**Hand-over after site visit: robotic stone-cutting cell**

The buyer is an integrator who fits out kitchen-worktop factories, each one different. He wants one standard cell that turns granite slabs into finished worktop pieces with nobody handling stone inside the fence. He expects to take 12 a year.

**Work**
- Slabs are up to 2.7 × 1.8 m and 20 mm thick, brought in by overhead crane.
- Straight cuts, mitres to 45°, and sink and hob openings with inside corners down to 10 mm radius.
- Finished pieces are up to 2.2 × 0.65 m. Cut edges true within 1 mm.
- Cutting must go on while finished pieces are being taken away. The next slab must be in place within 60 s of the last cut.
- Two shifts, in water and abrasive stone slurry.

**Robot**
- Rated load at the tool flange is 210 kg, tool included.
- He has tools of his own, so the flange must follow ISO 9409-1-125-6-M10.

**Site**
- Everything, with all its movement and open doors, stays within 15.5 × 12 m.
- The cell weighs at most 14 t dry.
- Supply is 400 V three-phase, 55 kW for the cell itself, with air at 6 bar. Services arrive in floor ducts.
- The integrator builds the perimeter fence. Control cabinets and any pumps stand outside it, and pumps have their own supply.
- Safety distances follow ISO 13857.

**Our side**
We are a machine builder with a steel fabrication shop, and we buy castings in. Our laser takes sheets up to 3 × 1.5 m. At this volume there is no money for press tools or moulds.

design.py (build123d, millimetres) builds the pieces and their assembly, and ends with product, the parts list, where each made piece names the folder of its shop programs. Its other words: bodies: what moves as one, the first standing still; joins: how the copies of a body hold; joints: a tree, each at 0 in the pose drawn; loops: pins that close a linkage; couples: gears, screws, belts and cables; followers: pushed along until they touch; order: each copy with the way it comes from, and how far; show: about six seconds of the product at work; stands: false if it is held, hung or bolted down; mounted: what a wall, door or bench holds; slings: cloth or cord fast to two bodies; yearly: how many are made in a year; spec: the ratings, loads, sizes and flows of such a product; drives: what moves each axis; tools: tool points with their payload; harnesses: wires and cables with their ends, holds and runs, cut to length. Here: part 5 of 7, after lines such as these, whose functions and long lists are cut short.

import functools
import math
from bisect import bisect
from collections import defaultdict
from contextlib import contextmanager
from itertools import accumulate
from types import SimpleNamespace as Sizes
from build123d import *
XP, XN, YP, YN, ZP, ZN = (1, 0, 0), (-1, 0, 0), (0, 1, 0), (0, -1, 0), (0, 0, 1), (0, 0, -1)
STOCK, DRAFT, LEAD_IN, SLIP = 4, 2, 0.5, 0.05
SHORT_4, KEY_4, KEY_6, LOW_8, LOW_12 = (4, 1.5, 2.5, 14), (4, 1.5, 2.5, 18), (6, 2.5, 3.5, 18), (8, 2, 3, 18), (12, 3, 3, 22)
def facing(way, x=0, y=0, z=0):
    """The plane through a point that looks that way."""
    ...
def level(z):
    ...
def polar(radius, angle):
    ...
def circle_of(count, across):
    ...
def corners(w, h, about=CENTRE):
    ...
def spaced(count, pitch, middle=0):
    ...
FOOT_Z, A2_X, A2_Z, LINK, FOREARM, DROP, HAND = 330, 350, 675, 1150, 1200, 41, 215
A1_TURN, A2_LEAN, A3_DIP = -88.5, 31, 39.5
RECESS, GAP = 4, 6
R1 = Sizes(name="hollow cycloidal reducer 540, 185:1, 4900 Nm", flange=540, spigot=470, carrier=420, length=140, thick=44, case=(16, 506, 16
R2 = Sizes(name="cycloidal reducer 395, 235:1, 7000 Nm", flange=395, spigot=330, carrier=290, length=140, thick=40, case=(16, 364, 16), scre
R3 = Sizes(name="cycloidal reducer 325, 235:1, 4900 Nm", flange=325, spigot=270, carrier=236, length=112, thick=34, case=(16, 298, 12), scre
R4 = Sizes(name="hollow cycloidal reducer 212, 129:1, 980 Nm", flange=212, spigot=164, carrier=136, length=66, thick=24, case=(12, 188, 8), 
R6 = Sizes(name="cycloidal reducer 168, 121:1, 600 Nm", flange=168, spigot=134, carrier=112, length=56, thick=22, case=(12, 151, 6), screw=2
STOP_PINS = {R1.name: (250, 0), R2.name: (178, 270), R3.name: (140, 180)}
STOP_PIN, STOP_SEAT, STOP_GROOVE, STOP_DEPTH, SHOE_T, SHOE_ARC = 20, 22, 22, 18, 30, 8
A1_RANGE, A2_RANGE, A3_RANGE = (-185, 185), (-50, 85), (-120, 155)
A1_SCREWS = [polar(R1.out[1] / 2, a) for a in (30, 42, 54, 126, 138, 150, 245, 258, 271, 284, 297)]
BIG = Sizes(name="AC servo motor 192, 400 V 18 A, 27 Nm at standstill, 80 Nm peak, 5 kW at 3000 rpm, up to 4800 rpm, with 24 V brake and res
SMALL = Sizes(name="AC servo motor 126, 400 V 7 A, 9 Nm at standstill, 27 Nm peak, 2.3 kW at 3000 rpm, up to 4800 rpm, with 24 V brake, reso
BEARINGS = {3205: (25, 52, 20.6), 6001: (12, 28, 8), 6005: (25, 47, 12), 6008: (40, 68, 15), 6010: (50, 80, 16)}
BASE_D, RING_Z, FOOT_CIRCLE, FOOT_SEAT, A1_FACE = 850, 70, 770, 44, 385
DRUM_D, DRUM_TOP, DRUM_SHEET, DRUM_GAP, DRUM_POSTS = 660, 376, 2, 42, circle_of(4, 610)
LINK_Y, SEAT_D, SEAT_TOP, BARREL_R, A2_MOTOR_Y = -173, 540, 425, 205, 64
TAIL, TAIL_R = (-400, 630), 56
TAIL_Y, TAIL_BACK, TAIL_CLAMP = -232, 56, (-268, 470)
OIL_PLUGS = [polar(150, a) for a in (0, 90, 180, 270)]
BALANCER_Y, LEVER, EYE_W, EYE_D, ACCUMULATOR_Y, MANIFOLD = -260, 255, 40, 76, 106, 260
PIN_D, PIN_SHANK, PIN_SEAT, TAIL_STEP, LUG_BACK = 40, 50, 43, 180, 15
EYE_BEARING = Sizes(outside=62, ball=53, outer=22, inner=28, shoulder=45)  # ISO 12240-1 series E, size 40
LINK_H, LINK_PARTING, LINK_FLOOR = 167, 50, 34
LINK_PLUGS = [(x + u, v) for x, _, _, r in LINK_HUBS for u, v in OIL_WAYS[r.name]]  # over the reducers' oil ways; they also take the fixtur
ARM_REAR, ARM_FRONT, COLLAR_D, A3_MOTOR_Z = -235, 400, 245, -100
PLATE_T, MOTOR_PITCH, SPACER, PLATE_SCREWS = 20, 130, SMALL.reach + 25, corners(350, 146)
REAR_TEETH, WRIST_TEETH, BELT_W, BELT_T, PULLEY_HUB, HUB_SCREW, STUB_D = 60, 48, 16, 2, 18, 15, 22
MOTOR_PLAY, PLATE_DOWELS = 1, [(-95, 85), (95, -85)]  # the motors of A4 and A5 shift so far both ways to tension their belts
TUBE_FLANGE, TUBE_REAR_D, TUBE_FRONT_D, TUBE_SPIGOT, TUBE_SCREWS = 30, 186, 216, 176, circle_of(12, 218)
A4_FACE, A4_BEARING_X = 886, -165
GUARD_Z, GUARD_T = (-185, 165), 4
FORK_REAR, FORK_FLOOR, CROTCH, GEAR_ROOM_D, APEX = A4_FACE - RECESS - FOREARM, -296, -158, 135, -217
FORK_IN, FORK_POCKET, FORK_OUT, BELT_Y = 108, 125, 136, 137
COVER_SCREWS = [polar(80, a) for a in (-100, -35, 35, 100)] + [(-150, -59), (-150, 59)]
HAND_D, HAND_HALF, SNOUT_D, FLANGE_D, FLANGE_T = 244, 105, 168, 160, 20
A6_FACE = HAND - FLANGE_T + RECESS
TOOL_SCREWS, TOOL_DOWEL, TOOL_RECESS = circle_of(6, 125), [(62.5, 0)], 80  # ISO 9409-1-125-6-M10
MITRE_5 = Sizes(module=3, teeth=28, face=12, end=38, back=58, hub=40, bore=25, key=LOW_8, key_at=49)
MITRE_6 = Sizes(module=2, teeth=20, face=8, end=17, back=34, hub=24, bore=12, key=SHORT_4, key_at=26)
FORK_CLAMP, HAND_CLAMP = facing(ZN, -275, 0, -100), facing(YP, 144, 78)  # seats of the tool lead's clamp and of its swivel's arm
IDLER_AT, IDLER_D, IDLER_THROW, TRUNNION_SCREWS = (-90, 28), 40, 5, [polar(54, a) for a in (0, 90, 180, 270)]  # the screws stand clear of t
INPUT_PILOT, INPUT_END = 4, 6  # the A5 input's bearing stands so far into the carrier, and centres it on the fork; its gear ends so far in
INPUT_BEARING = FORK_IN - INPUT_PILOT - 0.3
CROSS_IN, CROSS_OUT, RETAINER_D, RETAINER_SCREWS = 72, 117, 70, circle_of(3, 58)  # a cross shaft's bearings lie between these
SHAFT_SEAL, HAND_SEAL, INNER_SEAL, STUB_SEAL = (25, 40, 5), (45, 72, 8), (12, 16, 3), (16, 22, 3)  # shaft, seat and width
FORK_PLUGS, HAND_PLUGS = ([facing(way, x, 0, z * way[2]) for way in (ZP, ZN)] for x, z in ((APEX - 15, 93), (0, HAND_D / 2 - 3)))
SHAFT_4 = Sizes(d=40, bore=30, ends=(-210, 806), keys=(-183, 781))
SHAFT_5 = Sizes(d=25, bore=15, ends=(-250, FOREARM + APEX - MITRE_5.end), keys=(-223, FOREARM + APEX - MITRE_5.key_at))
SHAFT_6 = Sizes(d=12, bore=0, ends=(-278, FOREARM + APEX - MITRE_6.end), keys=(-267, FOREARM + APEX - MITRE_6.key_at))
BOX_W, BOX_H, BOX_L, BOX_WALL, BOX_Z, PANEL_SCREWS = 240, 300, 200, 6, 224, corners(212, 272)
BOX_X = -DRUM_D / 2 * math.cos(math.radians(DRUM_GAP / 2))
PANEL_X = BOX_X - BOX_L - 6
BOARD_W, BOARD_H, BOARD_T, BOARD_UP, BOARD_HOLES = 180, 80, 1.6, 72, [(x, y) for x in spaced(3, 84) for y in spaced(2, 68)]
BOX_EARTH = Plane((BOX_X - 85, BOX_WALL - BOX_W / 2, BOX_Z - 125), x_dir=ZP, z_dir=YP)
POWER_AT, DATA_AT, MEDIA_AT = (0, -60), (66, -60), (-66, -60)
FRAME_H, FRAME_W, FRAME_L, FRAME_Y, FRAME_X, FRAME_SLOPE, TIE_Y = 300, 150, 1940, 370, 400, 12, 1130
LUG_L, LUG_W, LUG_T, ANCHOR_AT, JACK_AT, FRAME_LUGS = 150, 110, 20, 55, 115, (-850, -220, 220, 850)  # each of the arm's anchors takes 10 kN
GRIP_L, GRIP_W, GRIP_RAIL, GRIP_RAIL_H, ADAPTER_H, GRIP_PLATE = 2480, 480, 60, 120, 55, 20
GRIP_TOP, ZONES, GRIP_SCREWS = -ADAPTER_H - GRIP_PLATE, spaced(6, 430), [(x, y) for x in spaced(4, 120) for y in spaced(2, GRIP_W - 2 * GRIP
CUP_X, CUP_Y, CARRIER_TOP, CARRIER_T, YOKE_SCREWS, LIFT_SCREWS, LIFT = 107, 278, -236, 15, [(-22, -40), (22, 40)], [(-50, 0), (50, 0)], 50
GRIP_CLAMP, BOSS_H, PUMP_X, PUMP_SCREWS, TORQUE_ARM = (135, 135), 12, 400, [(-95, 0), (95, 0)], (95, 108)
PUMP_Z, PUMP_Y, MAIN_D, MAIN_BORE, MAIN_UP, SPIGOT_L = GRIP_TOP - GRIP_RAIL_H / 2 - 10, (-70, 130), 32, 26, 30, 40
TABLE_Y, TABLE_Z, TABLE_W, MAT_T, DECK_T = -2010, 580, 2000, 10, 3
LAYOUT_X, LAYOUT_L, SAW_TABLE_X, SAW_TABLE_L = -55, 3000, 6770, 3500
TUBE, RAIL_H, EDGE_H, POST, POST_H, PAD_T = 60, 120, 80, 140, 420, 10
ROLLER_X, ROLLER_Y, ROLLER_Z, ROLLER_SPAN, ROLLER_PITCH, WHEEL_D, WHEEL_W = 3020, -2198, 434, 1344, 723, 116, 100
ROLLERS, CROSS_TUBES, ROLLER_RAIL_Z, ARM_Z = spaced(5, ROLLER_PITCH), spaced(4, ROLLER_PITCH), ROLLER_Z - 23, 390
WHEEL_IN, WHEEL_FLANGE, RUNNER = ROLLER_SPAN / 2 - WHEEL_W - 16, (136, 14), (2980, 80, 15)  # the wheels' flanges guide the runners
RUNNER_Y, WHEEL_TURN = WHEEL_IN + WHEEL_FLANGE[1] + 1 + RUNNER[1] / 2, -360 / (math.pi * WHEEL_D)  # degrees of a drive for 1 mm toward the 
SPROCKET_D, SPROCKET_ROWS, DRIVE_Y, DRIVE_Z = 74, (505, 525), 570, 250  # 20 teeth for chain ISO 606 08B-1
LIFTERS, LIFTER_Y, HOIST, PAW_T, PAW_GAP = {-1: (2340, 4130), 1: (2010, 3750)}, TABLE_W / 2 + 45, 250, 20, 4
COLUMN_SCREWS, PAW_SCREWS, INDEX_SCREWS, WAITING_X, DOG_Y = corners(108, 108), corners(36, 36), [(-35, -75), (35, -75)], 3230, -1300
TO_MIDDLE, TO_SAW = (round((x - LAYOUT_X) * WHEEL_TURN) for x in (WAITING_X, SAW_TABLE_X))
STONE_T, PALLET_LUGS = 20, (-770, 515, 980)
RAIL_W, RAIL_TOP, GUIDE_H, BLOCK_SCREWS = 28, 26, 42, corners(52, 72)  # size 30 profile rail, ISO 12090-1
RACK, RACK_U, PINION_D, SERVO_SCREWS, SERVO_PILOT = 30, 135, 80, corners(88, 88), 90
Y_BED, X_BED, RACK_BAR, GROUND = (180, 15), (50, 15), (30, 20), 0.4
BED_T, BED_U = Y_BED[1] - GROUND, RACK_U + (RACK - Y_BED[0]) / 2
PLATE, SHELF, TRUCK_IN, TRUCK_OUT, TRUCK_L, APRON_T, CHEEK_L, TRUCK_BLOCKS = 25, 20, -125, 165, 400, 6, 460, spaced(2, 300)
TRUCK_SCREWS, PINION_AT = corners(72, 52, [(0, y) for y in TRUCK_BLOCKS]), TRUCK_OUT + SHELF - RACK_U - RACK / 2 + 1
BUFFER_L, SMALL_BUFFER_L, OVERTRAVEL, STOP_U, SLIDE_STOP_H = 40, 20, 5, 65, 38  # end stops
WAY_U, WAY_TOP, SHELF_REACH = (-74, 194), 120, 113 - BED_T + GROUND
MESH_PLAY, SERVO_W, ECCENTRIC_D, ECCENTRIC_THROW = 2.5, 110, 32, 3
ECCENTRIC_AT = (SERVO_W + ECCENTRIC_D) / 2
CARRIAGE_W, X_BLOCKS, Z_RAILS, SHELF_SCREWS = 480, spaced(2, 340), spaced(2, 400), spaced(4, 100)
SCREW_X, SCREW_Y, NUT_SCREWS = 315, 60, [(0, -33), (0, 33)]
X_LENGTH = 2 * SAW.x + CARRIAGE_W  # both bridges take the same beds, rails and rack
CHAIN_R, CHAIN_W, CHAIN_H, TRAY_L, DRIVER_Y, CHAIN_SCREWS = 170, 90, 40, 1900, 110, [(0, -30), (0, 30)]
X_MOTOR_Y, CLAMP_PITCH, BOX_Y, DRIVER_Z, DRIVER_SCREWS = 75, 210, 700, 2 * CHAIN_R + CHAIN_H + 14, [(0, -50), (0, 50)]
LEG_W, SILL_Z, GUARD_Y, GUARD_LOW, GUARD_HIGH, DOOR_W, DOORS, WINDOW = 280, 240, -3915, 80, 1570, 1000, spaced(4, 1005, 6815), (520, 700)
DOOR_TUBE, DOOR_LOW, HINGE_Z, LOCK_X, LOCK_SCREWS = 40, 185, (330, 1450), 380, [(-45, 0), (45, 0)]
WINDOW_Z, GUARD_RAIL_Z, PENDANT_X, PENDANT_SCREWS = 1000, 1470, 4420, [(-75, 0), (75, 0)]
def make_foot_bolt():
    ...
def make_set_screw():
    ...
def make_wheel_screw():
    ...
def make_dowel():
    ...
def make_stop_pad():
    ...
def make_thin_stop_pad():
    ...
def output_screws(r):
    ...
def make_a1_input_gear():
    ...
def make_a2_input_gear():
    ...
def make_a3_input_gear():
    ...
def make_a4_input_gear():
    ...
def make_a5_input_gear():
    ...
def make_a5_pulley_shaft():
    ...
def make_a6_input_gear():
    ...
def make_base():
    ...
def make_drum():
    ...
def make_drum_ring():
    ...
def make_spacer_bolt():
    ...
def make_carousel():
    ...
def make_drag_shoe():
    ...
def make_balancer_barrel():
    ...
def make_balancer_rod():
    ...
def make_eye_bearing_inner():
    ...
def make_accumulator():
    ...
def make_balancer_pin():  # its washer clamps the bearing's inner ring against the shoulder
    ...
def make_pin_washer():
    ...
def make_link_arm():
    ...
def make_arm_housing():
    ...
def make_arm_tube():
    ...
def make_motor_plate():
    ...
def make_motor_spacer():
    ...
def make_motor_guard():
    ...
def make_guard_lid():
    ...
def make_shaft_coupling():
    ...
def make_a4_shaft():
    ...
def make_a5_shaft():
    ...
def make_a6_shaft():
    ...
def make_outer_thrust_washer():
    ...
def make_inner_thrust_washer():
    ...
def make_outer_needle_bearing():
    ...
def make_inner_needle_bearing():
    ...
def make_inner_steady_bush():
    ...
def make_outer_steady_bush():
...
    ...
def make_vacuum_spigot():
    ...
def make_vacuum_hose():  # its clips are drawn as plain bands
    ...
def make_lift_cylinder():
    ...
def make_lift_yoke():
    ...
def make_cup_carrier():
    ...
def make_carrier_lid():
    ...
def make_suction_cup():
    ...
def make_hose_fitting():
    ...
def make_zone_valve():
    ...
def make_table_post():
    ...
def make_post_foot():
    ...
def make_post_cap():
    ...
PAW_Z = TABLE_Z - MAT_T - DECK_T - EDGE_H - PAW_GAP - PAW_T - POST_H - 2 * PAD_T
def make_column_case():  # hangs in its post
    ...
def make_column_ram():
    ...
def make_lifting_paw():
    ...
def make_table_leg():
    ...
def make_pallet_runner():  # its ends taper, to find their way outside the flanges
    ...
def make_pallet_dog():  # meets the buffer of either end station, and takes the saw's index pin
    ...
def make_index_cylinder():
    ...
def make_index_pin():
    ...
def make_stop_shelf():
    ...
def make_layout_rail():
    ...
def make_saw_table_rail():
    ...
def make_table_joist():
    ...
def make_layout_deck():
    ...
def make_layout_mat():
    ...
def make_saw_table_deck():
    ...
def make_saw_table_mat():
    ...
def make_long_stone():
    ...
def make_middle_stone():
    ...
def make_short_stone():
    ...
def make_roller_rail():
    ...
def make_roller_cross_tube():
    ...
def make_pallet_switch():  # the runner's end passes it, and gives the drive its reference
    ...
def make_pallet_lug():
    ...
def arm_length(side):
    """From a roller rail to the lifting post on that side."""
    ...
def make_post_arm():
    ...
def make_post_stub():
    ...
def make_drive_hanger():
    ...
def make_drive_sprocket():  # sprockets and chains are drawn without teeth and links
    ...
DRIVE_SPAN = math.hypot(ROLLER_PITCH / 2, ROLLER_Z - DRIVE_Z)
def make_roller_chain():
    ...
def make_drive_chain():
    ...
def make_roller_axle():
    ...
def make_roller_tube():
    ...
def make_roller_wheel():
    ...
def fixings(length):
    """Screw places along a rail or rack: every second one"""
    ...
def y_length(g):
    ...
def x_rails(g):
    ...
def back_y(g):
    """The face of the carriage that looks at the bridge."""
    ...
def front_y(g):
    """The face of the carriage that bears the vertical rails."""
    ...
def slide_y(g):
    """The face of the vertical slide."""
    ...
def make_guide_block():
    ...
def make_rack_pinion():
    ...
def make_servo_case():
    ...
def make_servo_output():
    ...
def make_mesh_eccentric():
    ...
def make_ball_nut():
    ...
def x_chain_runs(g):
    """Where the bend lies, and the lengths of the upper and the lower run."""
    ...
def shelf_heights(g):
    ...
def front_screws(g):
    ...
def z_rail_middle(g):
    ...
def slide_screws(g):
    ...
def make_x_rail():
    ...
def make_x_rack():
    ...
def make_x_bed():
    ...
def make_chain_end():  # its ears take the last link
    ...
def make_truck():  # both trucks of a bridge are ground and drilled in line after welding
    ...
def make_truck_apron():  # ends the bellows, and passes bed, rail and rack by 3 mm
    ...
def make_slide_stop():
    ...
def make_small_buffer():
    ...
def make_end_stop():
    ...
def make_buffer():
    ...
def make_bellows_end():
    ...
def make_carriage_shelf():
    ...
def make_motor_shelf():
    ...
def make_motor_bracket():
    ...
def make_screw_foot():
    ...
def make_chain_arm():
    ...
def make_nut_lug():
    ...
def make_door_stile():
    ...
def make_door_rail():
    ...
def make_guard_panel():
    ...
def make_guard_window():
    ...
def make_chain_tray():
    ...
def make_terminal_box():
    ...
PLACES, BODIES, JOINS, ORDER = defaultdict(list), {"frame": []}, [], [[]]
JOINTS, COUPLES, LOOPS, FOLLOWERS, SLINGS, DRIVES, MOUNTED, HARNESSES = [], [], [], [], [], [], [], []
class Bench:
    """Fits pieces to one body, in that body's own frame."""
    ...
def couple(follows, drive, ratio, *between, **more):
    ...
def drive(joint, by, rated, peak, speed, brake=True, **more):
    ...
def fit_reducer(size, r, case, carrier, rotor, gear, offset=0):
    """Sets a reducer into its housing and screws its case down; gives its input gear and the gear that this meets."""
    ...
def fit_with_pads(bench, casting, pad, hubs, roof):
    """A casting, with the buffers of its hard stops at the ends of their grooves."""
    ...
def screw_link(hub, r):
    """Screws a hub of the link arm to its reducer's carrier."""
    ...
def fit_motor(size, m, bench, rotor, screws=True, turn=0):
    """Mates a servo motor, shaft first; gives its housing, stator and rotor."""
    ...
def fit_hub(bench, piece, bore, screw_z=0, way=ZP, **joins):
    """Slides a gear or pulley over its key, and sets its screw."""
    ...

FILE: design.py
def fit_arm():
    foot = Bench("frame", Pos(0, 0, FOOT_Z))
    a3_bend, a5_bend = 90 + A3_DIP - A2_LEAN, 90 - A3_DIP
    carousel = foot.joint("A1", "carousel", Plane.XY, [a - A1_TURN for a in A1_RANGE], frame=Rot(0, 0, A1_TURN))
    link = carousel.joint("A2", "link arm", facing(YP, A2_X, 0, A2_Z), [a - A2_LEAN for a in A2_RANGE], frame=Pos(A2_X, 0, A2_Z) * Rot(0, A2_LEAN, 0))
    arm = link.joint("A3", "forearm", facing(YP, z=LINK), [a - a3_bend for a in A3_RANGE], frame=Pos(0, 0, LINK) * Rot(0, A3_DIP - A2_LEAN, 0))
    line = arm.at(Pos(0, 0, -DROP))
    fork = line.joint("A4", "fork", facing(XP, A4_FACE), (-350, 350), frame=Pos(FOREARM, 0, 0))
    hand = fork.joint("A5", "hand", facing(YP), (-125 - a5_bend, 125 - a5_bend), frame=Rot(0, a5_bend, 0))
    flange = hand.joint("A6", "flange", facing(XP, A6_FACE), (-350, 350))
    motors = {}

    # A1
    foot.put(make_base, travel=500)
    rotor = carousel.joint("A1 rotor", "A1 rotor", facing(ZP, 0, R1.crank, SEAT_TOP))
    gears = fit_reducer("A1", R1, foot.at(level(A1_FACE)), carousel.at(level(A1_FACE)), rotor.at(level(A1_FACE)), make_a1_input_gear, R1.crank)
    couple("A1 rotor", "A1", R1.ratio, *gears, unit=True)
    foot.put(make_spacer_bolt, [Pos(x, y, RING_Z) for x, y in DRUM_POSTS], travel=400)
    with foot.group("drum"):
        drum = foot.put(make_drum, Pos(0, 0, RING_Z) * Rot(0, 0, 180 + DRUM_GAP / 2))
        foot.put(make_drum_ring, level(DRUM_TOP), weld=drum)
        weld_junction_box(foot, drum)
    foot.screws(8, 20, level(DRUM_TOP + 3), DRUM_POSTS)
    drag = A1_RANGE[1] - 179 + SHOE_ARC / 2 + math.degrees(STOP_PIN / STOP_PINS[R1.name][0])
    shoe = carousel.joint("A1 drag stop", "drag shoe", level(A1_FACE), (-drag, drag)).put(make_drag_shoe, Pos(-STOP_PINS[R1.name][0], 0, A1_FACE - GAP))
    FOLLOWERS.append({"joint": "A1 drag stop", "between": [shoe, "Stop pin-1"], "pushed": True})
    fit_with_pads(carousel, make_carousel, make_thin_stop_pad, [(0, R1)], A1_FACE - RECESS + SHOE_T - 1)
    carousel.screws(16, 50, level(SEAT_TOP - 17), A1_SCREWS)
    motors[1] = fit_motor("Main", BIG, carousel.at(Plane((0, R1.crank, SEAT_TOP), x_dir=YN, z_dir=ZN)), rotor)

    # A2
    rotor = carousel.joint("A2 rotor", "A2 rotor", facing(YP, A2_X, A2_MOTOR_Y, A2_Z))
    face = facing(YN, A2_X, LINK_Y - RECESS, A2_Z)
    side = link.at(Plane((0, LINK_Y, 0), x_dir=ZP, z_dir=YN))
    gears = fit_reducer("A2", R2, carousel.at(face), side.at(level(RECESS)), rotor.at(face).at(Rot(0, 0, 90)), make_a2_input_gear)
    couple("A2 rotor", "A2", R2.ratio, *gears, unit=True)
    motors[2] = fit_motor("Main", BIG, carousel.at(Plane((A2_X, A2_MOTOR_Y, A2_Z), x_dir=ZP, z_dir=YN)), rotor)
    carousel.screws(8, 20, facing(YP, A2_X, A2_MOTOR_Y + STOCK, A2_Z), OIL_PLUGS)
    fit_with_pads(side, make_link_arm, make_stop_pad, [(0, R2), (LINK, R3)], STOP_DEPTH)
    screw_link(side, R2)
    side.screws(8, 20, level(LINK_FLOOR + 3), LINK_PLUGS)

    # Counterbalance
    eye = (A2_X - polar(LEVER, A2_LEAN)[0], A2_Z + polar(LEVER, A2_LEAN)[1])
    slope = Rot(0, 0, math.degrees(math.atan2(eye[1] - TAIL[1], eye[0] - TAIL[0])))
    pivot = facing(YN, TAIL[0], BALANCER_Y, TAIL[1])
    barrel = carousel.joint("balancer", "balancer barrel", pivot, frame=pivot.location * slope)
    rod = barrel.joint("balancer stroke", "balancer rod", facing(XP, 430), kind="slide", frame=Pos(math.dist(eye, TAIL), 0, 0))
    LOOPS.append({"between": [rod.body, link.body], "at": rod.point(0, 0, 0), "axis": rod.way(ZP)})
    ends = [carousel.at(pivot), rod.on(link)]
    for end, casting, back in zip(ends, ("Carousel-1", "Link arm-1"), (TAIL_STEP, LUG_BACK - LINK_Y)):
        end.put(make_balancer_pin, level(BALANCER_Y - TAIL_Y - PIN_SEAT), press=casting)
        end.put(make_pin_washer, facing(ZN, z=BALANCER_Y + back), ZN, 300 if back == TAIL_STEP else 30)
        end.screws(12, 30, facing(ZN, z=BALANCER_Y + back - 6))
    with barrel.group("counterbalance"):
        barrel.put(make_balancer_barrel)
        rod.put(make_balancer_rod, along=True)
        for k, end in enumerate(ends, 1):
            end.put(make_eye_bearing_inner, along=True, press=f"Balancer pin-{k}")
        barrel.put(make_accumulator, [facing(XN, MANIFOLD, y) for y in (-ACCUMULATOR_Y, ACCUMULATOR_Y)], XN, 30)
    for end in ends:
        end.put(make_pin_washer, level(EYE_BEARING.inner / 2))
        end.screws(12, 30, level(EYE_BEARING.inner / 2 + 6))

    # A3
    rotor = arm.joint("A3 rotor", "A3 rotor", facing(YP, y=-A3_MOTOR_Z))
    face = facing(YN, y=LINK_Y - RECESS)
    with arm.group("arm housing", YP):
        arm.put(make_arm_housing, facing(YN))
        gears = fit_reducer("A3", R3, arm.at(face), side.at(Pos(LINK, 0, RECESS)), rotor.at(face).at(Rot(0, 0, 90)), make_a3_input_gear)
    couple("A3 rotor", "A3", -R3.ratio, *gears, unit=True)
    screw_link(side.at(Pos(LINK, 0)), R3)
    motors[3] = fit_motor("Main", BIG, arm.at(Plane((0, -A3_MOTOR_Z, 0), x_dir=ZP, z_dir=YN)), rotor)

    # A4, and the three shafts that lie one in the other
    across = lambda x, z=0, way=XP: Plane((x, 0, z), x_dir=ZN if way == XP else ZP, z_dir=way)
    shaft4 = line.joint("A4 shaft", "A4 shaft", facing(XP, A4_BEARING_X))
    shaft5 = line.on(fork).joint("A5 shaft", "A5 shaft", facing(XP, A4_FACE))  # both are measured from the fork; their motors turn with A4 as well
    shaft6 = line.on(fork).joint("A6 shaft", "A6 shaft", facing(XP, A4_FACE))
    line.put(make_arm_tube, way=XP)
    for y, z in TUBE_SCREWS:
        line.screws(10, 50, facing(XP, ARM_FRONT + TUBE_FLANGE, y, z))
        line.by_way_of((XP, 65), ((0, y, z), 60))
    face = facing(XP, A4_FACE)
    gears = fit_reducer("Wrist", R4, line.at(face), line.on(fork).at(face), shaft4.at(face), make_a4_input_gear)
    couple("A4 shaft", "A4", R4.ratio, *gears, unit=True)
    with fork.group("fork", XP, 300):
        casting, inside = fork.put(make_fork), FORK_REAR + RECESS + BEARINGS[6005][2]
        for plane in (facing(YN, APEX, CROSS_IN), facing(YP, APEX, -CROSS_IN)):
            fork.at(plane).put(make_shaft_seal, level(0.5), ZN, 90, press=casting)
        fork.bearing(6005, facing(XN, inside), shaft5, casting, "A5 shaft-1")
    fork.screws(8, 30, facing(XP, FORK_FLOOR), output_screws(R4))
    gear_x = ARM_REAR + 3
    with line.group("A4 shaft", XN, 1100):
        tube = shaft4.put(make_a4_shaft, Pos(sum(SHAFT_4.ends) / 2, 0, 0), press=gears[0])
        shaft4.put(make_outer_steady_bush, facing(XN, sum(SHAFT_4.ends) / 2), XN, 550, glue=tube)  # the bushes keep the inner shafts from whirling
        for x, way in zip(SHAFT_4.ends, (XN, XP)):
            shaft4.put(make_outer_needle_bearing, facing(way, x).offset(-12), way, 30, press=tube)
        line.bearing(6008, facing(XN, A4_BEARING_X + BEARINGS[6008][2]), shaft4, "Arm housing-1", tube)
        for x in SHAFT_4.keys:
            shaft4.at(facing(XP)).key(SHAFT_4.d, x)
        wheel4 = fit_hub(shaft4.at(facing(XP, gear_x + 34)), make_a4_pulley, SHAFT_4.d, HUB_SCREW, ZN)
    with line.group("A5 shaft", XN, 1250):
        tube = shaft5.put(make_a5_shaft, Pos(sum(SHAFT_5.ends) / 2, 0, 0))
        for x, way in zip(SHAFT_5.ends, (XN, XP)):
            shaft5.put(make_inner_steady_bush, facing(way, x).offset(-410), way, 430, glue=tube)
            shaft5.put(make_inner_needle_bearing, facing(way, x).offset(-10 - INNER_SEAL[2] * (way == XP)), way, 30, press=tube)
        shaft5.put(make_inner_shaft_seal, facing(XP, SHAFT_5.ends[1] - INNER_SEAL[2]), XP, 30, press=tube)
        shaft5.at(facing(XP)).key(SHAFT_5.d, SHAFT_5.keys[0])
        wheel5 = fit_hub(shaft5.at(facing(XN, gear_x + 10)), make_shaft_pulley, SHAFT_5.d, HUB_SCREW)
        shaft5.put(make_outer_thrust_washer, facing(XP, gear_x + 20), XP, 1200)
    # A tube through the empty seal seat backs the bearing's inner ring while the A5 shaft is pressed in. The seal follows from the gear room, on a sleeve over the keyseat.
    fork.put(make_shaft_seal, facing(XP, inside + 0.5), XP, 400, press=casting)
    with line.group("A6 shaft", XN, 1300):
        rod6 = shaft6.put(make_a6_shaft, Pos(sum(SHAFT_6.ends) / 2, 0, 0))
        shaft6.at(facing(XP)).key(SHAFT_6.d, SHAFT_6.keys[0])
        coupling = shaft6.at(facing(XP, ARM_REAR - PLATE_T - 63))
        coupling.put(make_shaft_coupling, way=ZN)
        coupling.put(make_set_screw, facing(XN, -14, 0, 52), XN, 12)
        coupling.put(make_inner_thrust_washer, level(64), travel=1300)
    for bench, shaft, mitre in ((shaft5, SHAFT_5, MITRE_5), (shaft6, SHAFT_6, MITRE_6)):
        bench.at(facing(XP)).key(shaft.d, shaft.keys[1], mitre.key)
        bench.by_way_of((YP, 10), (XP, 400))

    # Wrist motors. The belts hang on the shafts' pulleys; each motor goes into its belt 1 mm short of its place, and is levered outward.
    rear = ARM_REAR - PLATE_T
    stages = [(4, gear_x + 34, MOTOR_PITCH, wheel4), (5, gear_x + 10, -MOTOR_PITCH, wheel5)]
    belts = [line.belt(make_motor_belt, across(x, z / 2)) for _, x, z, _ in stages]
    line.at(across(ARM_REAR, way=XN)).put(make_dowel, [Pos(*p, -12) for p in PLATE_DOWELS], travel=30, press="Arm housing-1")
    line.put(make_motor_plate, across(ARM_REAR, way=XN), XN, 200)
    line.screws(10, 40, across(rear, way=XN), PLATE_SCREWS)
    for (axis, x, z, wheel), belt in zip(stages, belts):
        rotor = line.joint(f"A{axis} rotor", f"A{axis} rotor", facing(XP, rear, 0, z))
        with line.group(f"A{axis} motor", XN, 120):
            motors[axis] = fit_motor("Wrist", SMALL, line.at(across(rear, z)), rotor, screws=False)
            pulley = fit_hub(rotor.at(Plane((x, 0, z), x_dir=ZN, z_dir=XN)), make_motor_pulley, SMALL.shaft, HUB_SCREW, ZN, press=motors[axis].by[1])
        line.screws(SMALL.screw, 30, facing(XN, rear - SMALL.plate, 0, z), circle_of(4, SMALL.circle))
        couple(rotor.body, f"A{axis} shaft", None, pulley, wheel, belt=belt)
    line.put(make_motor_spacer, across(rear, way=XN), XN)
    motors[6] = fit_motor("Wrist", SMALL, line.at(across(rear - SPACER)), shaft6, screws=False, turn=90)
    line.screws(8, 120, facing(XN, rear - SPACER - SMALL.plate), circle_of(4, SMALL.circle))
    coupling.put(make_set_screw, facing(XN, -20, 0, 18), XN, 300)

    # Mitre gears and cross shafts in the fork
    apex, crosses = fork.at(Pos(APEX, 0, 0)), {}
    for axis, way, mitre, gear, piece, shaft, long in ((5, YP, MITRE_5, make_large_mitre_gear, make_a5_cross_shaft, shaft5, tube), (6, YN, MITRE_6, make_small_mitre_gear, make_a6_cross_shaft, shaft6, rod6)):
        cross = apex.joint(f"A{axis} cross shaft", f"A{axis} cross shaft", facing(way, y=100 * way[1]), frame=facing(way).location * Rot(0, 0, 180 / mitre.teeth))
        first = apex.on(shaft).put(gear, facing(XN), XP, 400, press=long)
        second = cross.put(gear)
        fork.by_way_of((XP, 400))
        couple(f"A{axis} shaft", f"A{axis} cross shaft", 1, first, second)
        with cross.group(f"A{axis} cross shaft", travel=150):
            name = cross.put(piece, level(mitre.end), press=second)
            for plane in (facing(ZN, z=CROSS_IN), level(CROSS_OUT)):
                cross.on(fork).bearing(6005, plane.offset(-BEARINGS[6005][2]), cross, "Fork-1", name)
            cross.key(mitre.bore, mitre.key_at, mitre.key)
            cross.key(STUB_D, BELT_Y)
        apex.at(facing(way)).put(make_bearing_retainer, level(CROSS_OUT), travel=60)
        apex.at(facing(way)).screws(4, 10, level(CROSS_OUT + 3), RETAINER_SCREWS)
        crosses[axis] = cross
    fork.put(make_gear_room_cap, facing(XP, CROTCH), XP, press="Fork-1")

    # A5 and A6
    input5 = fork.joint("A5 input", "A5 input", facing(YP, y=FORK_IN))
    input6 = hand.joint("A6 input", "A6 input", facing(XP, 84))
    stub = hand.joint("trunnion shaft", "trunnion shaft", facing(YN, y=-80), frame=facing(YN).location * Rot(0, 0, 180 / MITRE_6.teeth))
    with fork.group("hand", XP):
        hand.put(make_hand_seal, facing(YP, y=BEARINGS[6010][2] - HAND_HALF + 0.2), YN, 50, press=hand.put(make_hand))
        hand.bearing(6010, facing(YN, y=BEARINGS[6010][2] - HAND_HALF), fork, "Hand-1")
        hand.bearing(6001, facing(XP, 80), input6, "Hand-1", "A6 input gear-1")
        face = facing(XP, A6_FACE)
        gears = fit_reducer("A6", R6, hand.at(face), flange.at(face), input6.at(face), make_a6_input_gear)
        couple("A6 input", "A6", R6.ratio, *gears, unit=True)
        input6.at(facing(XP)).key(12, MITRE_6.key_at, SHORT_4)
        hand.by_way_of((YP, 200))
        last = input6.put(make_small_mitre_gear, facing(XP), XN, 30, press=gears[0])
        hand.by_way_of((XN, 25), (YP, 200))
        face = facing(YP, y=FORK_IN)
        gears = fit_reducer("Wrist", R4, hand.at(face), fork.at(face), input5.at(face), make_a5_input_gear)
        couple("A5 input", "A5", -R4.ratio, gears[0], "Wrist reducer case-2", unit=True)
    input5 = input5.at(facing(YP))
    with input5.group("A5 pulley shaft", travel=100):
        name = input5.put(make_a5_pulley_shaft, level(FORK_IN - INPUT_END - 24), press=gears[0])
        fork.bearing(3205, facing(YP, y=INPUT_BEARING), input5, "Fork-1", name)
        input5.key(20, FORK_IN - INPUT_END - 12)
        input5.key(STUB_D, BELT_Y)
    with fork.group("trunnion", YN, 200):
        fork.put(make_trunnion_seal, facing(YP, y=-54), YP, 40, press=fork.put(make_trunnion, facing(YP, y=-FORK_POCKET)))
        spindle = stub.put(make_trunnion_shaft, level(MITRE_6.end))
        for plane in (facing(YP, y=-48), facing(YN, y=8 - FORK_POCKET)):
            fork.bearing(6001, plane, stub, "Trunnion-1", spindle)
        stub.put(make_gear_sleeve, level(MITRE_6.back), ZN, 60)
        stub.key(12, MITRE_6.key_at, SHORT_4)
        stub.key(12, BELT_Y)
        mate = stub.put(make_small_mitre_gear, way=ZN, travel=60, press=spindle)
    couple("trunnion shaft", "A6 input", -1, mate, last)
    fork.screws(6, 16, facing(YN, y=-FORK_POCKET), TRUNNION_SCREWS)
    fork.screws(8, 20, facing(YP, y=FORK_POCKET - 8), output_screws(R4))
    for axis, way, driven in ((5, YP, input5), (6, YN, stub)):
        cross = crosses[axis]
        with cross.group(f"A{axis} belt", travel=60):
            pulleys = [fit_hub(shaft.at(level(BELT_Y)), *((make_trunnion_pulley, 12) if shaft is stub else (make_belt_pulley, STUB_D))) for shaft in (cross, driven)]
            belt = fork.belt(make_wrist_belt, facing(way, y=BELT_Y * way[1]))
        idler = fork.at(facing(way, y=FORK_POCKET * way[1])).at(Pos(*IDLER_AT))
        idler.put(make_idler_hub, travel=40)
        idler.joint(f"A{axis} idler", f"A{axis} idler", level(12)).put(make_idler_wheel, along=True)
        idler.screws(8, 30, level(13), [(-IDLER_THROW, 0)])
        couple(cross.body, driven.body, None, *pulleys, belt=belt)
        fork.put(make_belt_cover, facing(way, y=FORK_OUT * way[1]), way)
        fork.screws(6, 25, facing(way, y=(FORK_OUT + 10) * way[1]), COVER_SCREWS)
    flange.put(make_tool_flange, facing(XP, HAND - FLANGE_T), XP)
    flange.screws(8, 20, facing(XP, HAND - 8.5), output_screws(R6))
    for bench, planes in ((fork, FORK_PLUGS), (hand, HAND_PLUGS)):
        for plane in planes:
            bench.screws(10, 20, plane)

    # Torques: motor x ratio x 0.85 (wrist 0.75), or the reducer's rating where that is lower. A2's is without the counterbalance.
    # Rated torques hold at low speed. At the top speeds the motors run at 3650 to 4500 rpm, and give about two fifths of them.
    # The A6 motor turns with A5 as well as with A4
    for axis, rated, peak, speed in ((1, 4200, 10500, 120), (2, 5400, 15000, 115), (3, 4900, 12000, 110), (4, 870, 2400, 175), (5, 870, 2400, 170), (6, 600, 1500, 220)):
        drive(f"A{axis}", motors[axis].by, rated, peak, speed, **({"with": "A4"} if axis > 4 else {}))
    return Sizes(foot=foot, carousel=carousel, link=side, arm=arm, fork=fork, hand=hand, flange=flange, motors=motors)


def fit_motor_guard(arm):
    with arm.group("motor guard", ZP):
        guard = arm.put(make_motor_guard, level(GUARD_Z[0]))
        arm.put(make_guard_lid, level(GUARD_Z[1]), weld=guard)
    arm.screws(6, 16, facing(YP, ARM_REAR - PLATE_T / 2, 96 + GUARD_T, -DROP), [(0, z) for z in spaced(3, MOTOR_PITCH)])


ALONG_Y, UPRIGHT = Rot(0, 0, 90), Rot(0, -90, 0)
floor = Bench("frame")


def weld_junction_box(foot, drum):
    box = foot.put(make_junction_box, Pos(BOX_X - BOX_L / 2, 0, BOX_Z), XN, weld=drum)
    foot.put(make_earth_stud, BOX_EARTH, XN, weld=box)
    foot.put(make_box_frame, facing(XP, PANEL_X, 0, BOX_Z), XN, weld=box)


def fit_connector_panel(panel):
    """It is wired outside the box, on loops that let it stand 150 mm off, and screwed on last."""
    board = panel.at(Plane((0, BOARD_UP, -12), x_dir=XN, z_dir=ZN))
    with panel.group("connector panel", travel=150):
        panel.put(make_connector_panel)
        board.put(make_board_spacer, [Pos(x, y, -12) for x, y in BOARD_HOLES])
        board.put(make_resolver_board)
        board.screws(3, 8, level(BOARD_T), BOARD_HOLES)
        for piece, at, d in ((make_motor_socket, POWER_AT, 58), (make_signal_socket, DATA_AT, 23), (make_media_socket, MEDIA_AT, 40)):
            panel.put(piece, Pos(*at, 4))
            panel.screws(4, 10, level(7), socket_screws(d, at))
    panel.screws(6, 16, level(4), PANEL_SCREWS)


def fit_lug(bench, at, turn, on, piece=make_anchor_lug, gussets=False):
    sole = bench.at(Pos(*at) * Rot(0, 0, turn))
    lug = sole.anchor(piece, travel=40, weld=on)
    if gussets:
        sole.put(make_lug_gusset, [facing(YN, 0, y, LUG_T) for y in spaced(2, LUG_W - 10, 5)], XP, weld=(lug, on))
    sole.put(make_foot_bolt, Pos(JACK_AT, 0, 70), travel=75)


def fit_floor_frame():
    z = FRAME_H / 2
    first = floor.put(make_frame_beam, Pos(0, -FRAME_Y, z))
    struts = floor.put(make_frame_strut, [Pos(x, 0, z) * ALONG_Y for x in (-FRAME_X, FRAME_X)], weld=first)
    second = floor.put(make_frame_beam, Pos(0, FRAME_Y, z), weld=tuple(struts))
    for name, s in ((first, -1), (second, 1)):
        for turn in (0, 180):
            floor.at(Pos(0, s * FRAME_Y, z) * Rot(0, 0, turn) * Pos(FRAME_L / 2, 0, 0) * Rot(0, -FRAME_SLOPE, 0)).put(make_frame_cap, facing(XP), XP, weld=name)
        for x in FRAME_LUGS:
            fit_lug(floor, (x, s * (FRAME_Y + FRAME_W / 2)), 90 * s, name, gussets=True)
        floor.put(make_frame_tie, [Pos(x, s * (TIE_Y - 60 + FRAME_Y + FRAME_W / 2) / 2, 200) * ALONG_Y for x in (-FRAME_X, FRAME_X)], weld=name)
    floor.put(make_pedestal_plate, level(FRAME_H), weld=(first, second))


def fit_gripper(hand, flange):
    tool = flange.at(facing(XP, HAND))
    grip = flange.at(Pos(HAND, 0, 0) * Rot(0, -90, 0) * Rot(0, 0, -A1_TURN))
    middle, side, wall = GRIP_TOP - GRIP_RAIL_H / 2, (GRIP_W - GRIP_RAIL) / 2, GRIP_RAIL - GRIP_W / 2
    tool.put(make_dowel, Pos(*TOOL_DOWEL[0], -12), travel=30, press="Tool flange-1")  # the pilot centres the swivel, and the dowel only clocks it
    hand.put(make_swivel_spacer, HAND_CLAMP, YP)
    tool.put(make_swivel_rotor, level(-6), travel=100)
    tool.on(hand).put(make_swivel_stator, along=True)
    hand.screws(10, 40, facing(YP, HAND_CLAMP.origin.X, TORQUE_ARM[1]))
    grip.put(make_gripper_plate, level(GRIP_TOP), ZN, 40)
    tool.screws(10, 90, level(-GRIP_TOP), TOOL_SCREWS)
    with grip.group("gripper", ZN, 40):
        rail = grip.put(make_gripper_rail, Pos(0, side, middle))
        webs = grip.put(make_gripper_web, [facing(XP, x - 65, 0, middle) for x in ZONES], weld=rail)
        shelf = grip.put(make_pump_shelf, Pos(PUMP_X, 0, PUMP_Z - 10), weld=rail)
        with grip.group("reservoir", YN):
            near = grip.put(make_valve_rail, Pos(0, -side, middle), weld=(*webs, shelf))
            spigot = grip.put(make_vacuum_spigot, Pos(PUMP_X, wall + SPIGOT_L / 2, PUMP_Z + MAIN_UP) * ALONG_Y, YP, weld=near)
        for way in (XP, XN):
            grip.put(make_gripper_end, facing(way, way[0] * GRIP_L / 2, 0, middle), way, weld=(rail, near))
        grip.put(make_screw_bar, [Pos(0, y, GRIP_TOP - 15) for _, y in GRIP_SCREWS[:2]], weld=[near, rail])
        ports = [facing(YN, x, -GRIP_W / 2, middle) for x in ZONES]
        for port in ports:
            grip.at(port).put(make_port_boss, weld=near)
        hose = grip.put(make_vacuum_hose, facing(YP, PUMP_X, (wall + PUMP_Y[0]) / 2, PUMP_Z + MAIN_UP), clamp=spigot)
        grip.by_way_of((YP, SPIGOT_L), (ZP, 200))
        grip.put(make_vacuum_pump, Pos(PUMP_X, 0, PUMP_Z), clamp=hose)
        grip.by_way_of((YP, SPIGOT_L), (ZP, 200))
        grip.screws(8, 20, facing(ZP, PUMP_X, 0, PUMP_Z + 8), PUMP_SCREWS)
        grip.put(make_zone_valve, [port.offset(BOSS_H) for port in ports], YN)
        for k, x in enumerate(ZONES, 1):
            zone = grip.at(Pos(x, 0, 0))
            lift = zone.joint(f"lift {k}", f"cup carrier {k}", facing(ZN, z=middle), (0, LIFT), "slide")
            by = zone.put(make_lift_cylinder, level(middle)), lift.put(make_lift_yoke, level(middle), along=True)
            drive(f"lift {k}", by, 990, 990, 200, brake=False)
            zone.screws(8, 30, facing(XN, -65, 0, middle), LIFT_SCREWS)
            with lift.group(f"cup carrier {k}", ZN, 100):
                lid = lift.put(make_carrier_lid, level(CARRIER_TOP))
                lift.put(make_port_boss, Pos(CUP_X, -CUP_Y, CARRIER_TOP + 4), weld=lid)
                lift.put(make_cup_carrier, level(CARRIER_TOP - CARRIER_T), ZN, glue=lid)
            lift.screws(8, 30, facing(ZN, z=CARRIER_TOP - CARRIER_T), [(u, -v) for u, v in YOKE_SCREWS])
            lift.put(make_suction_cup, [facing(ZN, u, v, CARRIER_TOP - CARRIER_T) for u in (-CUP_X, CUP_X) for v in spaced(3, CUP_Y)], ZN)
            lift.put(make_hose_fitting, Pos(CUP_X, -CUP_Y, CARRIER_TOP + 4 + BOSS_H))
    grip.screws(8, 30, level(-ADAPTER_H), GRIP_SCREWS)
    return grip

def fit_roller_table(name, x, stands):
    """Two rails on what stands there for each, and five rollers that one geared servo turns by chains."""
    table, sides = floor.at(Pos(x, ROLLER_Y, 0)), spaced(2, ROLLER_SPAN + TUBE)
    rails = table.put(make_roller_rail, [Pos(0, y, ROLLER_RAIL_Z) * Rot(0, 0, 180 * (y > 0)) for y in sides], weld=stands)
    ties = [table.put(make_roller_cross_tube, Pos(u, 0, ROLLER_Z) * ALONG_Y, weld=tuple(rails)) for u in CROSS_TUBES]
    feeler = table.at(Pos(CROSS_TUBES[0], RUNNER_Y, ROLLER_Z + TUBE / 2))
    switch = feeler.put(make_pallet_switch)
    seat = table.at(facing(YN, CROSS_TUBES[0], DRIVE_Y, DRIVE_Z))
    hanger = seat.put(make_drive_hanger, travel=100, weld=ties[0])
    tubes, wheels, joints = [], [], [f"{name} roller {k + 1}" for k in range(len(ROLLERS))]
    for joint, u in zip(joints, ROLLERS):
        axle = table.at(facing(YP, u, 0, ROLLER_Z))
        roller = axle.joint(joint, joint, Plane.XY)
        with floor.group(joint):
            axle.put(make_roller_axle)
            tubes.append(roller.put(make_roller_tube, along=True))
            for way in (ZP, ZN):
                wheel = roller.at(facing(way).offset(WHEEL_IN))
                wheels.append(wheel.put(make_roller_wheel))
                wheel.put(make_wheel_screw, facing(YP, 0, 55, WHEEL_W / 2), YP, 35)
        for way in (ZP, ZN):
            axle.screws(10, 20, facing(way, z=way[2] * (ROLLER_SPAN / 2 + 4)))
            axle.by_way_of((way, 90))
    servo = fit_servo(seat, f"{name} drive")
    sprocket = fit_hub(Bench(f"{name} drive", seat.frame).at(level(DRIVE_Y - SPROCKET_ROWS[1])), make_drive_sprocket, 25, -15)
    slope = Rot(0, 0, math.degrees(math.atan2(ROLLER_Z - DRIVE_Z, -ROLLER_PITCH / 2)))
    couple(joints[0], f"{name} drive", None, tubes[0], sprocket, belt=seat.belt(make_drive_chain, slope * Pos(DRIVE_SPAN / 2, 0, DRIVE_Y - SPROCKET_ROWS[1])))
    for k, u in enumerate(CROSS_TUBES):
        couple(joints[k + 1], joints[k], None, tubes[k + 1], tubes[k], belt=table.belt(make_roller_chain, facing(YN, u, SPROCKET_ROWS[k % 2], ROLLER_Z)))
    drive(f"{name} drive", servo.by, 56, 140, 600)  # 960 N and 0.6 m/s at the wheels
    return Sizes(name=name, x=x, rail=rails[1], tie=ties[-1], wheel=wheels[len(ROLLERS)], servo=servo, hanger=hanger, feeler=feeler, switch=switch)


def fit_end_station(name, x, side):  # under its pallet
    places = corners(2 * ROLLER_PITCH + 300, ROLLER_SPAN + TUBE, [(x, ROLLER_Y)])
    feet = floor.anchor(make_post_foot, [Pos(*p) * ALONG_Y for p in places])
    legs = floor.put(make_table_leg, [Pos(*p, (ROLLER_RAIL_Z - RAIL_H / 2 + PAD_T) / 2) * UPRIGHT for p in places], weld=feet)
    station = fit_roller_table(name, x, [tuple(legs[::2]), tuple(legs[1::2])])
    shelf = floor.at(Pos(x, DOG_Y, ARM_Z + TUBE / 2))
    fit_stop(shelf, side * 60, side, shelf.put(make_stop_shelf, level(-15), weld=station.rail))
    return station


def fit_changer():
    """The middle roller table, between four posts whose paws lift a pallet by its edges."""
    stands, tops, rams = [], [], []
    for side, places in LIFTERS.items():
        stands.append(())
        for x in places:
            stand = floor.at(Pos(x, TABLE_Y + side * LIFTER_Y, 0) * Rot(0, 0, 90 + 90 * side))
            post = stand.put(make_table_post, Pos(0, 0, PAD_T + POST_H / 2) * UPRIGHT, weld=stand.anchor(make_post_foot))
            stand.put(make_post_cap, level(PAD_T + POST_H), weld=post)
            stands[-1] += stand.put(make_post_arm if side > 0 else make_post_stub, Pos(0, (POST + arm_length(side)) / 2, ARM_Z) * ALONG_Y, weld=post),
            tops.append(stand.at(level(POST_H + 2 * PAD_T)))
    changer = fit_roller_table("middle", ROLLER_X, stands)
    for k, top in enumerate(tops, 1):
        ram = top.joint(f"hoist {k}", f"paw {k}", Plane.XY, (0, HOIST), "slide", after={"layout drive": TO_MIDDLE})
        drive(f"hoist {k}", (top.put(make_column_case, travel=450), ram.put(make_column_ram, along=True)), 4000, 4000, 25)
        top.screws(8, 20, level(12), COLUMN_SCREWS)
        ram.put(make_lifting_paw, level(PAW_Z))
        ram.screws(10, 40, level(PAW_Z + PAW_T), PAW_SCREWS)
        rams.append(ram)
    changer.tops, changer.rams = tops, rams
    return changer


def fit_pallet(pallet, length, rail):
    """The frame of a pallet, about the middle of its top; gives its joists."""
    top = -MAT_T - DECK_T
    near = pallet.put(rail, Pos(0, (TUBE - TABLE_W) / 2, top - EDGE_H / 2))
    joists = pallet.put(make_table_joist, [Pos(x, 0, top - TUBE / 2) * ALONG_Y for x in spaced(7, (length - TUBE) // 6)], weld=near)
    pallet.put(rail, Pos(0, (TABLE_W - TUBE) / 2, top - EDGE_H / 2), YP, weld=tuple(joists))
    pallet.put(make_pallet_runner, [Pos(0, y, top - TUBE - RUNNER[2]) for y in spaced(2, 2 * RUNNER_Y, ROLLER_Y - TABLE_Y)], ZN, weld=tuple(joists[1:-1]))
    pallet.put(make_pallet_lug, [facing(YN, x, -TABLE_W / 2, top - EDGE_H / 2) for x in PALLET_LUGS], YN, weld=near)
    pallet.put(make_pallet_dog, facing(YN, 0, DOG_Y - TABLE_Y + 7.5, top - TUBE), ZN, weld=joists[3])
    return joists


def fit_tables():
    stations = fit_end_station("layout", LAYOUT_X, -1), fit_changer(), fit_end_station("saw", SAW_TABLE_X, 1)
    travel, index = SAW_TABLE_X - LAYOUT_X, floor.at(Pos(SAW_TABLE_X, DOG_Y, ARM_Z + TUBE / 2 + 39))
    track = lambda x: facing(XP, x, ROLLER_Y, ROLLER_Z + WHEEL_D / 2)
    short = floor.on(stations[1].rams[0]).joint("layout pallet", "layout pallet", track(LAYOUT_X), (0, travel), "slide", Pos(LAYOUT_X, TABLE_Y, TABLE_Z), lifts_off=True)
    long = floor.joint("saw pallet", "saw pallet", track(SAW_TABLE_X), (-travel, 0), "slide", Pos(SAW_TABLE_X, TABLE_Y, TABLE_Z), lifts_off=True, after={"index": 40})
    with floor.group("layout pallet"):
        joists = fit_pallet(short, LAYOUT_L, make_layout_rail)
        decks = short.put(make_layout_deck, [Pos(x, 0, -MAT_T - DECK_T) for x in spaced(2, LAYOUT_L / 2)], weld=[tuple(joists[:3]), tuple(joists[4:])])
        near = short.put(make_layout_mat, [Pos(0, y, -MAT_T) for y in spaced(4, TABLE_W / 4)], glue=tuple(decks))
    with floor.group("saw pallet"):
        joists, quarters = fit_pallet(long, SAW_TABLE_L, make_saw_table_rail), corners(SAW_TABLE_L / 2, TABLE_W / 2)
        decks = long.put(make_saw_table_deck, [Pos(x, y, -MAT_T - DECK_T) for x, y in quarters], weld=[tuple(joists[:3])] * 2 + [tuple(joists[4:])] * 2)
        far = long.put(make_saw_table_mat, [Pos(x, y, -MAT_T) for x, y in quarters], glue=decks)
    pin = index.joint("index", "index pin", facing(YN, y=-35), (0, 40), "slide")
    drive("index", (index.put(make_index_cylinder, way=YN, travel=30), pin.put(make_index_pin, along=True)), 290, 290, 200, brake=False)
    index.screws(8, 30, level(-25), INDEX_SCREWS)
    for pallet, station, runner in ((short, stations[0], "Pallet runner-1"), (long, stations[2], "Pallet runner-3")):
        couple(pallet.body, f"{station.name} roller 3", None, runner, station.wheel, friction=True)
    for pallet, piece, x, y, on in ((short, make_long_stone, 0, -585, near[:2]), (short, make_short_stone, 1140, -425, near[:2]), (short, make_middle_stone, -1145, -350, near[:2]),
                                    (long, make_middle_stone, 1340, -375, far[2:]), (long, make_long_stone, 210, 115, far), (long, make_long_stone, 210, -600, far[::2])):
        pallet.put(piece, Pos(x, y, 0), rests=tuple(on))
    return stations


def fit_guide(bench, rail, length, moving, blocks):
    """A rail along x with its blocks, which belong to the moving body. They are pushed aside for the screws under them."""
    bench.put(rail)
    names = bench.on(moving).put(make_guide_block, [Pos(x, 0, 0) for x in blocks], along=True)
    hidden = {p: (x, math.copysign(60, x - p[0])) for p in fixings(length) for x in blocks if abs(x - p[0]) < 58}
    bench.screws(8, 30, level(RAIL_TOP - 10), [p for p in fixings(length) if p not in hidden])
    for p, (over, push) in hidden.items():
        bench.screws(8, 30, level(RAIL_TOP - 10), [p])
        ORDER[-1][-1]["aside"] = {name: [c * push for c in bench.way(XP)] for name, x in zip(names, blocks) if 0 <= (x - over) / push < 3}


def fit_rack(bench, name, length):
    name = bench.put(name)
    bench.screws(8, 30, level(RACK - 14), fixings(length))
    return name


def fit_stop(bench, x, side, on):
    """A buffer whose face lies at x, with its block on that side."""
    stop = bench.at(Pos(x, 0, 0) * Rot(0, 0, 90 + 90 * side)).at(facing(XP, -BUFFER_L))
    stop.put(make_end_stop, level(-30), YP, weld=on)
    stop.put(make_buffer, Pos(0, GUIDE_H + PLATE / 2), travel=20)


def fit_stops(bench, span, length, on):
    """Buffers just past both ends of the travel, along x, of a carriage of that length."""
    for x, side in zip(span, (-1, 1)):
        fit_stop(bench, x + side * (length / 2 + OVERTRAVEL), side, on)


def fit_servo(bench, name, axis=None, toothed=None, sense=0, away=()):
    """A geared servo whose shaft points along z. One that drives along a rack goes in with its pinion on."""
    turning = bench.joint(name, name, Plane.XY)
    with bench.group(name, ZN, 70):
        by = bench.put(make_servo_case), turning.put(make_servo_output, along=True)
        if toothed:
            couple(name, axis, sense * 360 / (math.pi * PINION_D), fit_hub(turning.at(level(PINION_AT)), make_rack_pinion, 25, -7), toothed, unit=True)
    bench.by_way_of((ZN, 70), *away)
    bench.screws(8, 30, facing(ZN, z=-12), SERVO_SCREWS)
    if toothed:
        stop = bench.at(facing(ZN, y=sense * ECCENTRIC_AT))
        stop.put(make_mesh_eccentric, travel=30)
        bench.by_way_of((ZN, 70), *away)
        stop.screws(8, 30, level(10), [(ECCENTRIC_THROW, 0)])
    return Sizes(bench=bench, by=by)


def fit_bellows(bench, piece, place, way, ends, moving):  # the end frames are screwed on
    SLINGS.append([bench.put(piece, place, way, 200, glue=ends), bench.body, moving.body])


def fit_chain_end(bench):
    bench.put(make_chain_end, way=XN, travel=80)
    bench.screws(6, 25, facing(ZN, z=-10), DRIVER_SCREWS)
    return bench


def fit_gantry(g, on_bridge, on_slide):
    """Guides, bridge, carriage and vertical slide on two side beams; the two functions weld on what only one machine has, and the first gives what the X bellows end on."""
    name, axis, servos, feed, outward = g.name, g.name.lower(), {}, g.feed, (g.feed.side, 0, 0)
    base = floor.at(Pos(*g.at) * Rot(0, 0, g.turn))
    bridge = base.joint(f"{axis} Y", f"{axis} bridge", facing(YP, g.gauge, 0, RAIL_TOP), g.y, "slide")
    carriage = bridge.joint(f"{axis} X", f"{axis} carriage", facing(XP, g.carriage, -g.depth / 2 - BED_T, g.high - 70), (-g.x - g.carriage, g.x - g.carriage), "slide", Pos(g.carriage, 0, 0))
    slide = carriage.joint(f"{axis} Z", f"{axis} slide", facing(ZP, Z_RAILS[0], front_y(g), g.slide), (-g.z, 0), "slide")
    middle, length, racks, caps, back = sum(g.ends) / 2, y_length(g), {}, {}, back_y(g)

    # The second rail is tightened last, as the bridge runs along it and sets its gauge.
    for s, side in zip((-1, 1), (f"{name} side beam-1", f"{name} side beam-2")):
        line, track = (base.at(Pos(s * g.gauge, middle, 0) * Rot(0, 0, turn)) for turn in (90, 90 * s))
        shoulder = track.at(facing(YN, 0, RACK / 2 - RACK_U, RACK / 2))
        bed = track.put(f"{name} Y bed", Pos(0, -BED_U, GROUND - Y_BED[1] / 2), weld=side)
        shoulder.put(f"{name} rack bar", level(GROUND - RACK_BAR[1] / 2), YP, weld=bed)
        caps[s] = track.put(make_bellows_end, [facing(XP, x) for x in (-length / 2 - 16, length / 2 + 10)], weld=bed)[::s]
        fit_stops(line.at(Pos(-middle, -s * STOP_U, 0)), g.y, TRUCK_L + 2 * APRON_T, bed)
        fit_guide(line, f"{name} Y rail", length, bridge, [y - middle for y in TRUCK_BLOCKS])
        racks[s] = fit_rack(shoulder, f"{name} Y rack", length)

    beds = [bridge.at(facing(YN, 0, -g.depth / 2 - BED_T, z)) for z in x_rails(g)] + [bridge.at(Pos(0, X_MOTOR_Y + (PINION_D + RACK - g.depth) / 2, g.high + BED_T))]
    trucks = [bridge.at(Pos(s * g.gauge, 0, 0) * Rot(0, 0, 90 - 90 * s)) for s in (-1, 1)]
    with bridge.group(f"{axis} bridge"):
        girder = bridge.put(f"{name} bridge beam", level((g.low + g.high) / 2))
        cheeks = bridge.put(f"{name} bridge cheek", [facing(XP, x) for x in (-g.gauge - TRUCK_IN, g.gauge + TRUCK_IN - SHELF)], ZN, weld=girder)
        soles = [truck.put(make_truck, facing(ZN, z=GUIDE_H + PLATE - GROUND), XP, weld=cheek) for truck, cheek in zip(trucks, cheeks)]
        ends = [bridge.put(f"{name} bridge end", facing(XP, x), way, weld=(girder, sole)) for x, way, sole in zip((-g.gauge - TRUCK_OUT - SHELF, g.gauge + TRUCK_OUT), (XN, XP), soles)]
        aprons = {s: truck.put(make_truck_apron, [facing(YN, y=y) for y in (-TRUCK_L / 2, TRUCK_L / 2 + APRON_T)], ZN, weld=sole)[::s] for s, truck, sole in zip((-1, 1), trucks, soles)}
        for bed in beds:
            bed.put(make_x_bed, level(GROUND - X_BED[1] / 2), weld=girder)
        bridge.put(f"{name} chain driver", Pos(feed.side * g.gauge, DRIVER_Y + CLAMP_PITCH / 2, feed.z + DRIVER_Z) * Rot(0, 0, 90 - 90 * feed.side), outward, weld=ends[feed.side > 0])
        walls = on_bridge(bridge, girder, cheeks, ends)
        fit_stops(bridge.at(facing(YN, 0, -g.depth / 2, (g.low + g.high) / 2)), (-g.x, g.x), CARRIAGE_W + 2 * SHELF, girder)
    for s, truck in zip((-1, 1), trucks):
        truck.screws(10, 40, level(GUIDE_H + PLATE - GROUND), TRUCK_SCREWS)
        bridge.by_way_of((ZP, 98), (YN, 700), (ZP, 1800))
        seat = bridge.at(Plane((s * (g.gauge + TRUCK_OUT + SHELF), 0, RACK + PINION_D / 2), x_dir=YN, z_dir=(-s, 0, 0)))
        servos[s] = fit_servo(seat, f"{axis} Y pinion {(s + 3) // 2}", f"{axis} Y", racks[s], s)
        for end, way, fast in zip(("front", "rear"), (-1, 1), zip(caps[s], aprons[s])):
            fit_bellows(base, f"{name} {end} bellows", Pos(s * (g.gauge + sum(WAY_U) / 2), way * (TRUCK_L / 2 + APRON_T), 0) * Rot(0, 0, 90 * way), ZP, fast, bridge)

    x, y, side = feed.side * (g.gauge + feed.out), feed.fixed + 100 - TRAY_L / 2, f"{name} side beam-{(feed.side + 3) // 2}"
    arms = base.put(f"{name} tray arm", [Pos(feed.side * g.gauge, v, 0) * Rot(0, 0, 90 - 90 * feed.side) * facing(YN).location for v in spaced(2, TRAY_L - 500, y)], outward, weld=side)
    base.put(make_chain_tray, Pos(x, y, feed.z - 20) * ALONG_Y, outward, weld=tuple(arms))
    base.put(f"{name} Y chain", facing(XP, x, feed.bend, feed.z + CHAIN_R + CHAIN_H / 2), outward)
    base.screws(6, 16, facing(ZP, x, feed.fixed - 25, feed.z + 4), [p[::-1] for p in CHAIN_SCREWS])
    driver = fit_chain_end(bridge.at(Plane((x, DRIVER_Y, feed.z + DRIVER_Z), x_dir=YN, z_dir=ZN)))
    supply = base.at(facing(outward, feed.side * (g.gauge + g.u + g.side[0] / 2), feed.fixed + BOX_Y, -260))
    box = supply.put(make_terminal_box, weld=side)  # all terminal boxes are screwed to welded lugs, and have a lid

    for bed in beds[:2]:
        fit_guide(bed, make_x_rail, X_LENGTH, carriage, [g.carriage + x for x in X_BLOCKS])
    toothed = fit_rack(beds[2], make_x_rack, X_LENGTH)
    bend, _, lower = x_chain_runs(g)
    bridge.put(f"{name} X chain", facing(YN, bend, g.depth / 2 - 70, g.high + CHAIN_R + CHAIN_H / 2))
    bridge.screws(6, 16, facing(ZP, bend + lower - 25, g.depth / 2 - 70, g.high + 4), CHAIN_SCREWS)
    motor = Vector(0, X_MOTOR_Y - g.depth / 2, g.high + BED_T + RACK + PINION_AT)
    with carriage.group(f"{axis} carriage", YN):
        body = carriage.put(f"{name} carriage plate", facing(YN, y=back))
        shelves = carriage.put(make_carriage_shelf, [Pos(0, back - PLATE, z - SHELF / 2) for z in shelf_heights(g)], YN, weld=body)
        sides = carriage.put(f"{name} carriage side", [facing(XP, x) for x in (-CARRIAGE_W / 2 - SHELF, CARRIAGE_W / 2)], YN, weld=(body, *shelves))
        carriage.put(make_motor_shelf, Pos(motor - (0, 0, SHELF)), YP, weld=body)
    carriage.screws(10, 40, facing(YN, y=back - PLATE), corners(52, 72, [(x, z) for x in X_BLOCKS for z in x_rails(g)]))
    servos["X"] = fit_servo(carriage.at(Plane(motor, x_dir=XN, z_dir=ZN)), f"{axis} X pinion", f"{axis} X", toothed, -1, [(ZN, 150), (YN, 700), (ZN, 1000)])
    for hand, fast in zip(("left", "right"), zip(walls, sides)):
        fit_bellows(bridge, f"{name} {hand} bellows", Location(), YN, fast, carriage)

    front, screw_y = facing(YN, y=front_y(g)), front_y(g) - SCREW_Y
    with carriage.group(f"{axis} front plate", YN, 900):
        body = carriage.put(f"{name} front plate", front.offset(-PLATE))
        carriage.put(make_motor_bracket, Pos(SCREW_X, screw_y, g.motor - SHELF), YN, weld=body)
        foot = carriage.put(make_screw_foot, Pos(SCREW_X, screw_y, g.foot), YN, weld=body)
        carriage.put(make_chain_arm, Pos(g.chain[2], front_y(g) + PLATE, g.high + DRIVER_Z), YP, weld=body)
        for z, up in ((g.slide, -1), (g.slide - g.z, 1)):
            stop = carriage.at(Plane((0, front_y(g), z - up * (SHELF / 2 + OVERTRAVEL - 2 + SMALL_BUFFER_L)), x_dir=(-up, 0, 0), z_dir=(0, 0, up)))
            stop.put(make_slide_stop, level(-SHELF), YP, weld=body)
            stop.put(make_small_buffer, Pos(0, GUIDE_H / 2), travel=20)
    carriage.screws(10, 50, front, front_screws(g))
    arm = fit_chain_end(carriage.at(Plane((g.chain[2] + 40, g.depth / 2 - 70, g.high + DRIVER_Z), x_dir=XN, z_dir=ZN)))
    for x in Z_RAILS:
        fit_guide(carriage.at(Plane((x, front_y(g) + GROUND, z_rail_middle(g)), x_dir=ZP, z_dir=YN)), f"{name} Z rail", g.rail, slide, spaced(2, g.blocks, g.slide - z_rail_middle(g)))

    face = facing(YN, 0, slide_y(g), g.slide)
    nut, seat = facing(ZP, SCREW_X, screw_y, g.slide - 90), carriage.at(Plane((SCREW_X, screw_y, g.motor), x_dir=XN, z_dir=ZN))
    with slide.group(f"{axis} slide", YN, 700):
        body = slide.put(f"{name} slide plate", face.offset(-PLATE))
        slide.put(make_nut_lug, nut.offset(-SHELF), XP, weld=body)
        slide.put(make_slide_stop, Pos(0, slide_y(g) + PLATE, g.slide - SHELF / 2), YP, weld=body)
        on_slide(slide, body)
    slide.screws(10, 40, face, slide_screws(g))
    turning = Bench(f"{axis} Z screw", seat.frame)
    carriage.bearing(3205, facing(ZP, SCREW_X, screw_y, g.foot + PLATE - BEARINGS[3205][2]), turning, foot, f"{name} ball screw-1", 30)
    follower = slide.put(make_ball_nut, nut, travel=30)
    slide.screws(8, 30, nut.offset(12), NUT_SCREWS)
    spindle = turning.put(f"{name} ball screw", way=ZN, travel=g.motor)
    servos["Z"] = fit_servo(seat, turning.body)
    turning.put(make_set_screw, facing(YN, 0, -20.5, 44), YN, 15)
    couple(turning.body, f"{axis} Z", 360 / 40, spindle, follower, unit=True)

    drive(f"{axis} Y", servos[-1].by, 2800, 7000, 580)  # the force of two servos, one at each end; one is named
    drive(f"{axis} X", servos["X"].by, 1400, 3500, 580)
    drive(f"{axis} Z", servos["Z"].by, 7900, 19000, 170)
    return Sizes(g=g, base=base, bridge=bridge, carriage=carriage, slide=slide, face=face, servos=servos, box=box, driver=driver, arm=arm)


def fit_side_beam(base, g, s, legs, cap):
    x, z = s * (g.gauge + g.u), -BED_T - g.side[1] / 2
    side = base.put(f"{g.name} side beam", Pos(x, sum(g.ends) / 2, z) * Rot(0, 0, 90 * s), weld=tuple(legs))
    return side, [base.put(cap, facing(way, x, y, z), way, 100, weld=side) for way, y in zip((YN, YP), g.ends)]


def fit_door(door, x):
    """A framed panel with its window; gives the panel, its stiles and its rails."""
    panel, y = door.put(make_guard_panel, facing(YN, x, GUARD_Y)), GUARD_Y + DOOR_TUBE / 2
    stiles = door.put(make_door_stile, [Pos(u, y, (DOOR_LOW + GUARD_HIGH) / 2) * UPRIGHT for u in spaced(2, DOOR_W - DOOR_TUBE, x)], YP, weld=panel)
    rails = door.put(make_door_rail, [Pos(x, y, z) for z in (DOOR_LOW + DOOR_TUBE / 2, GUARD_HIGH - DOOR_TUBE / 2)], YP, weld=(panel, *stiles))
    door.put(make_guard_window, facing(YP, x, GUARD_Y, WINDOW_Z), YP, glue=panel)
    return panel, stiles, rails
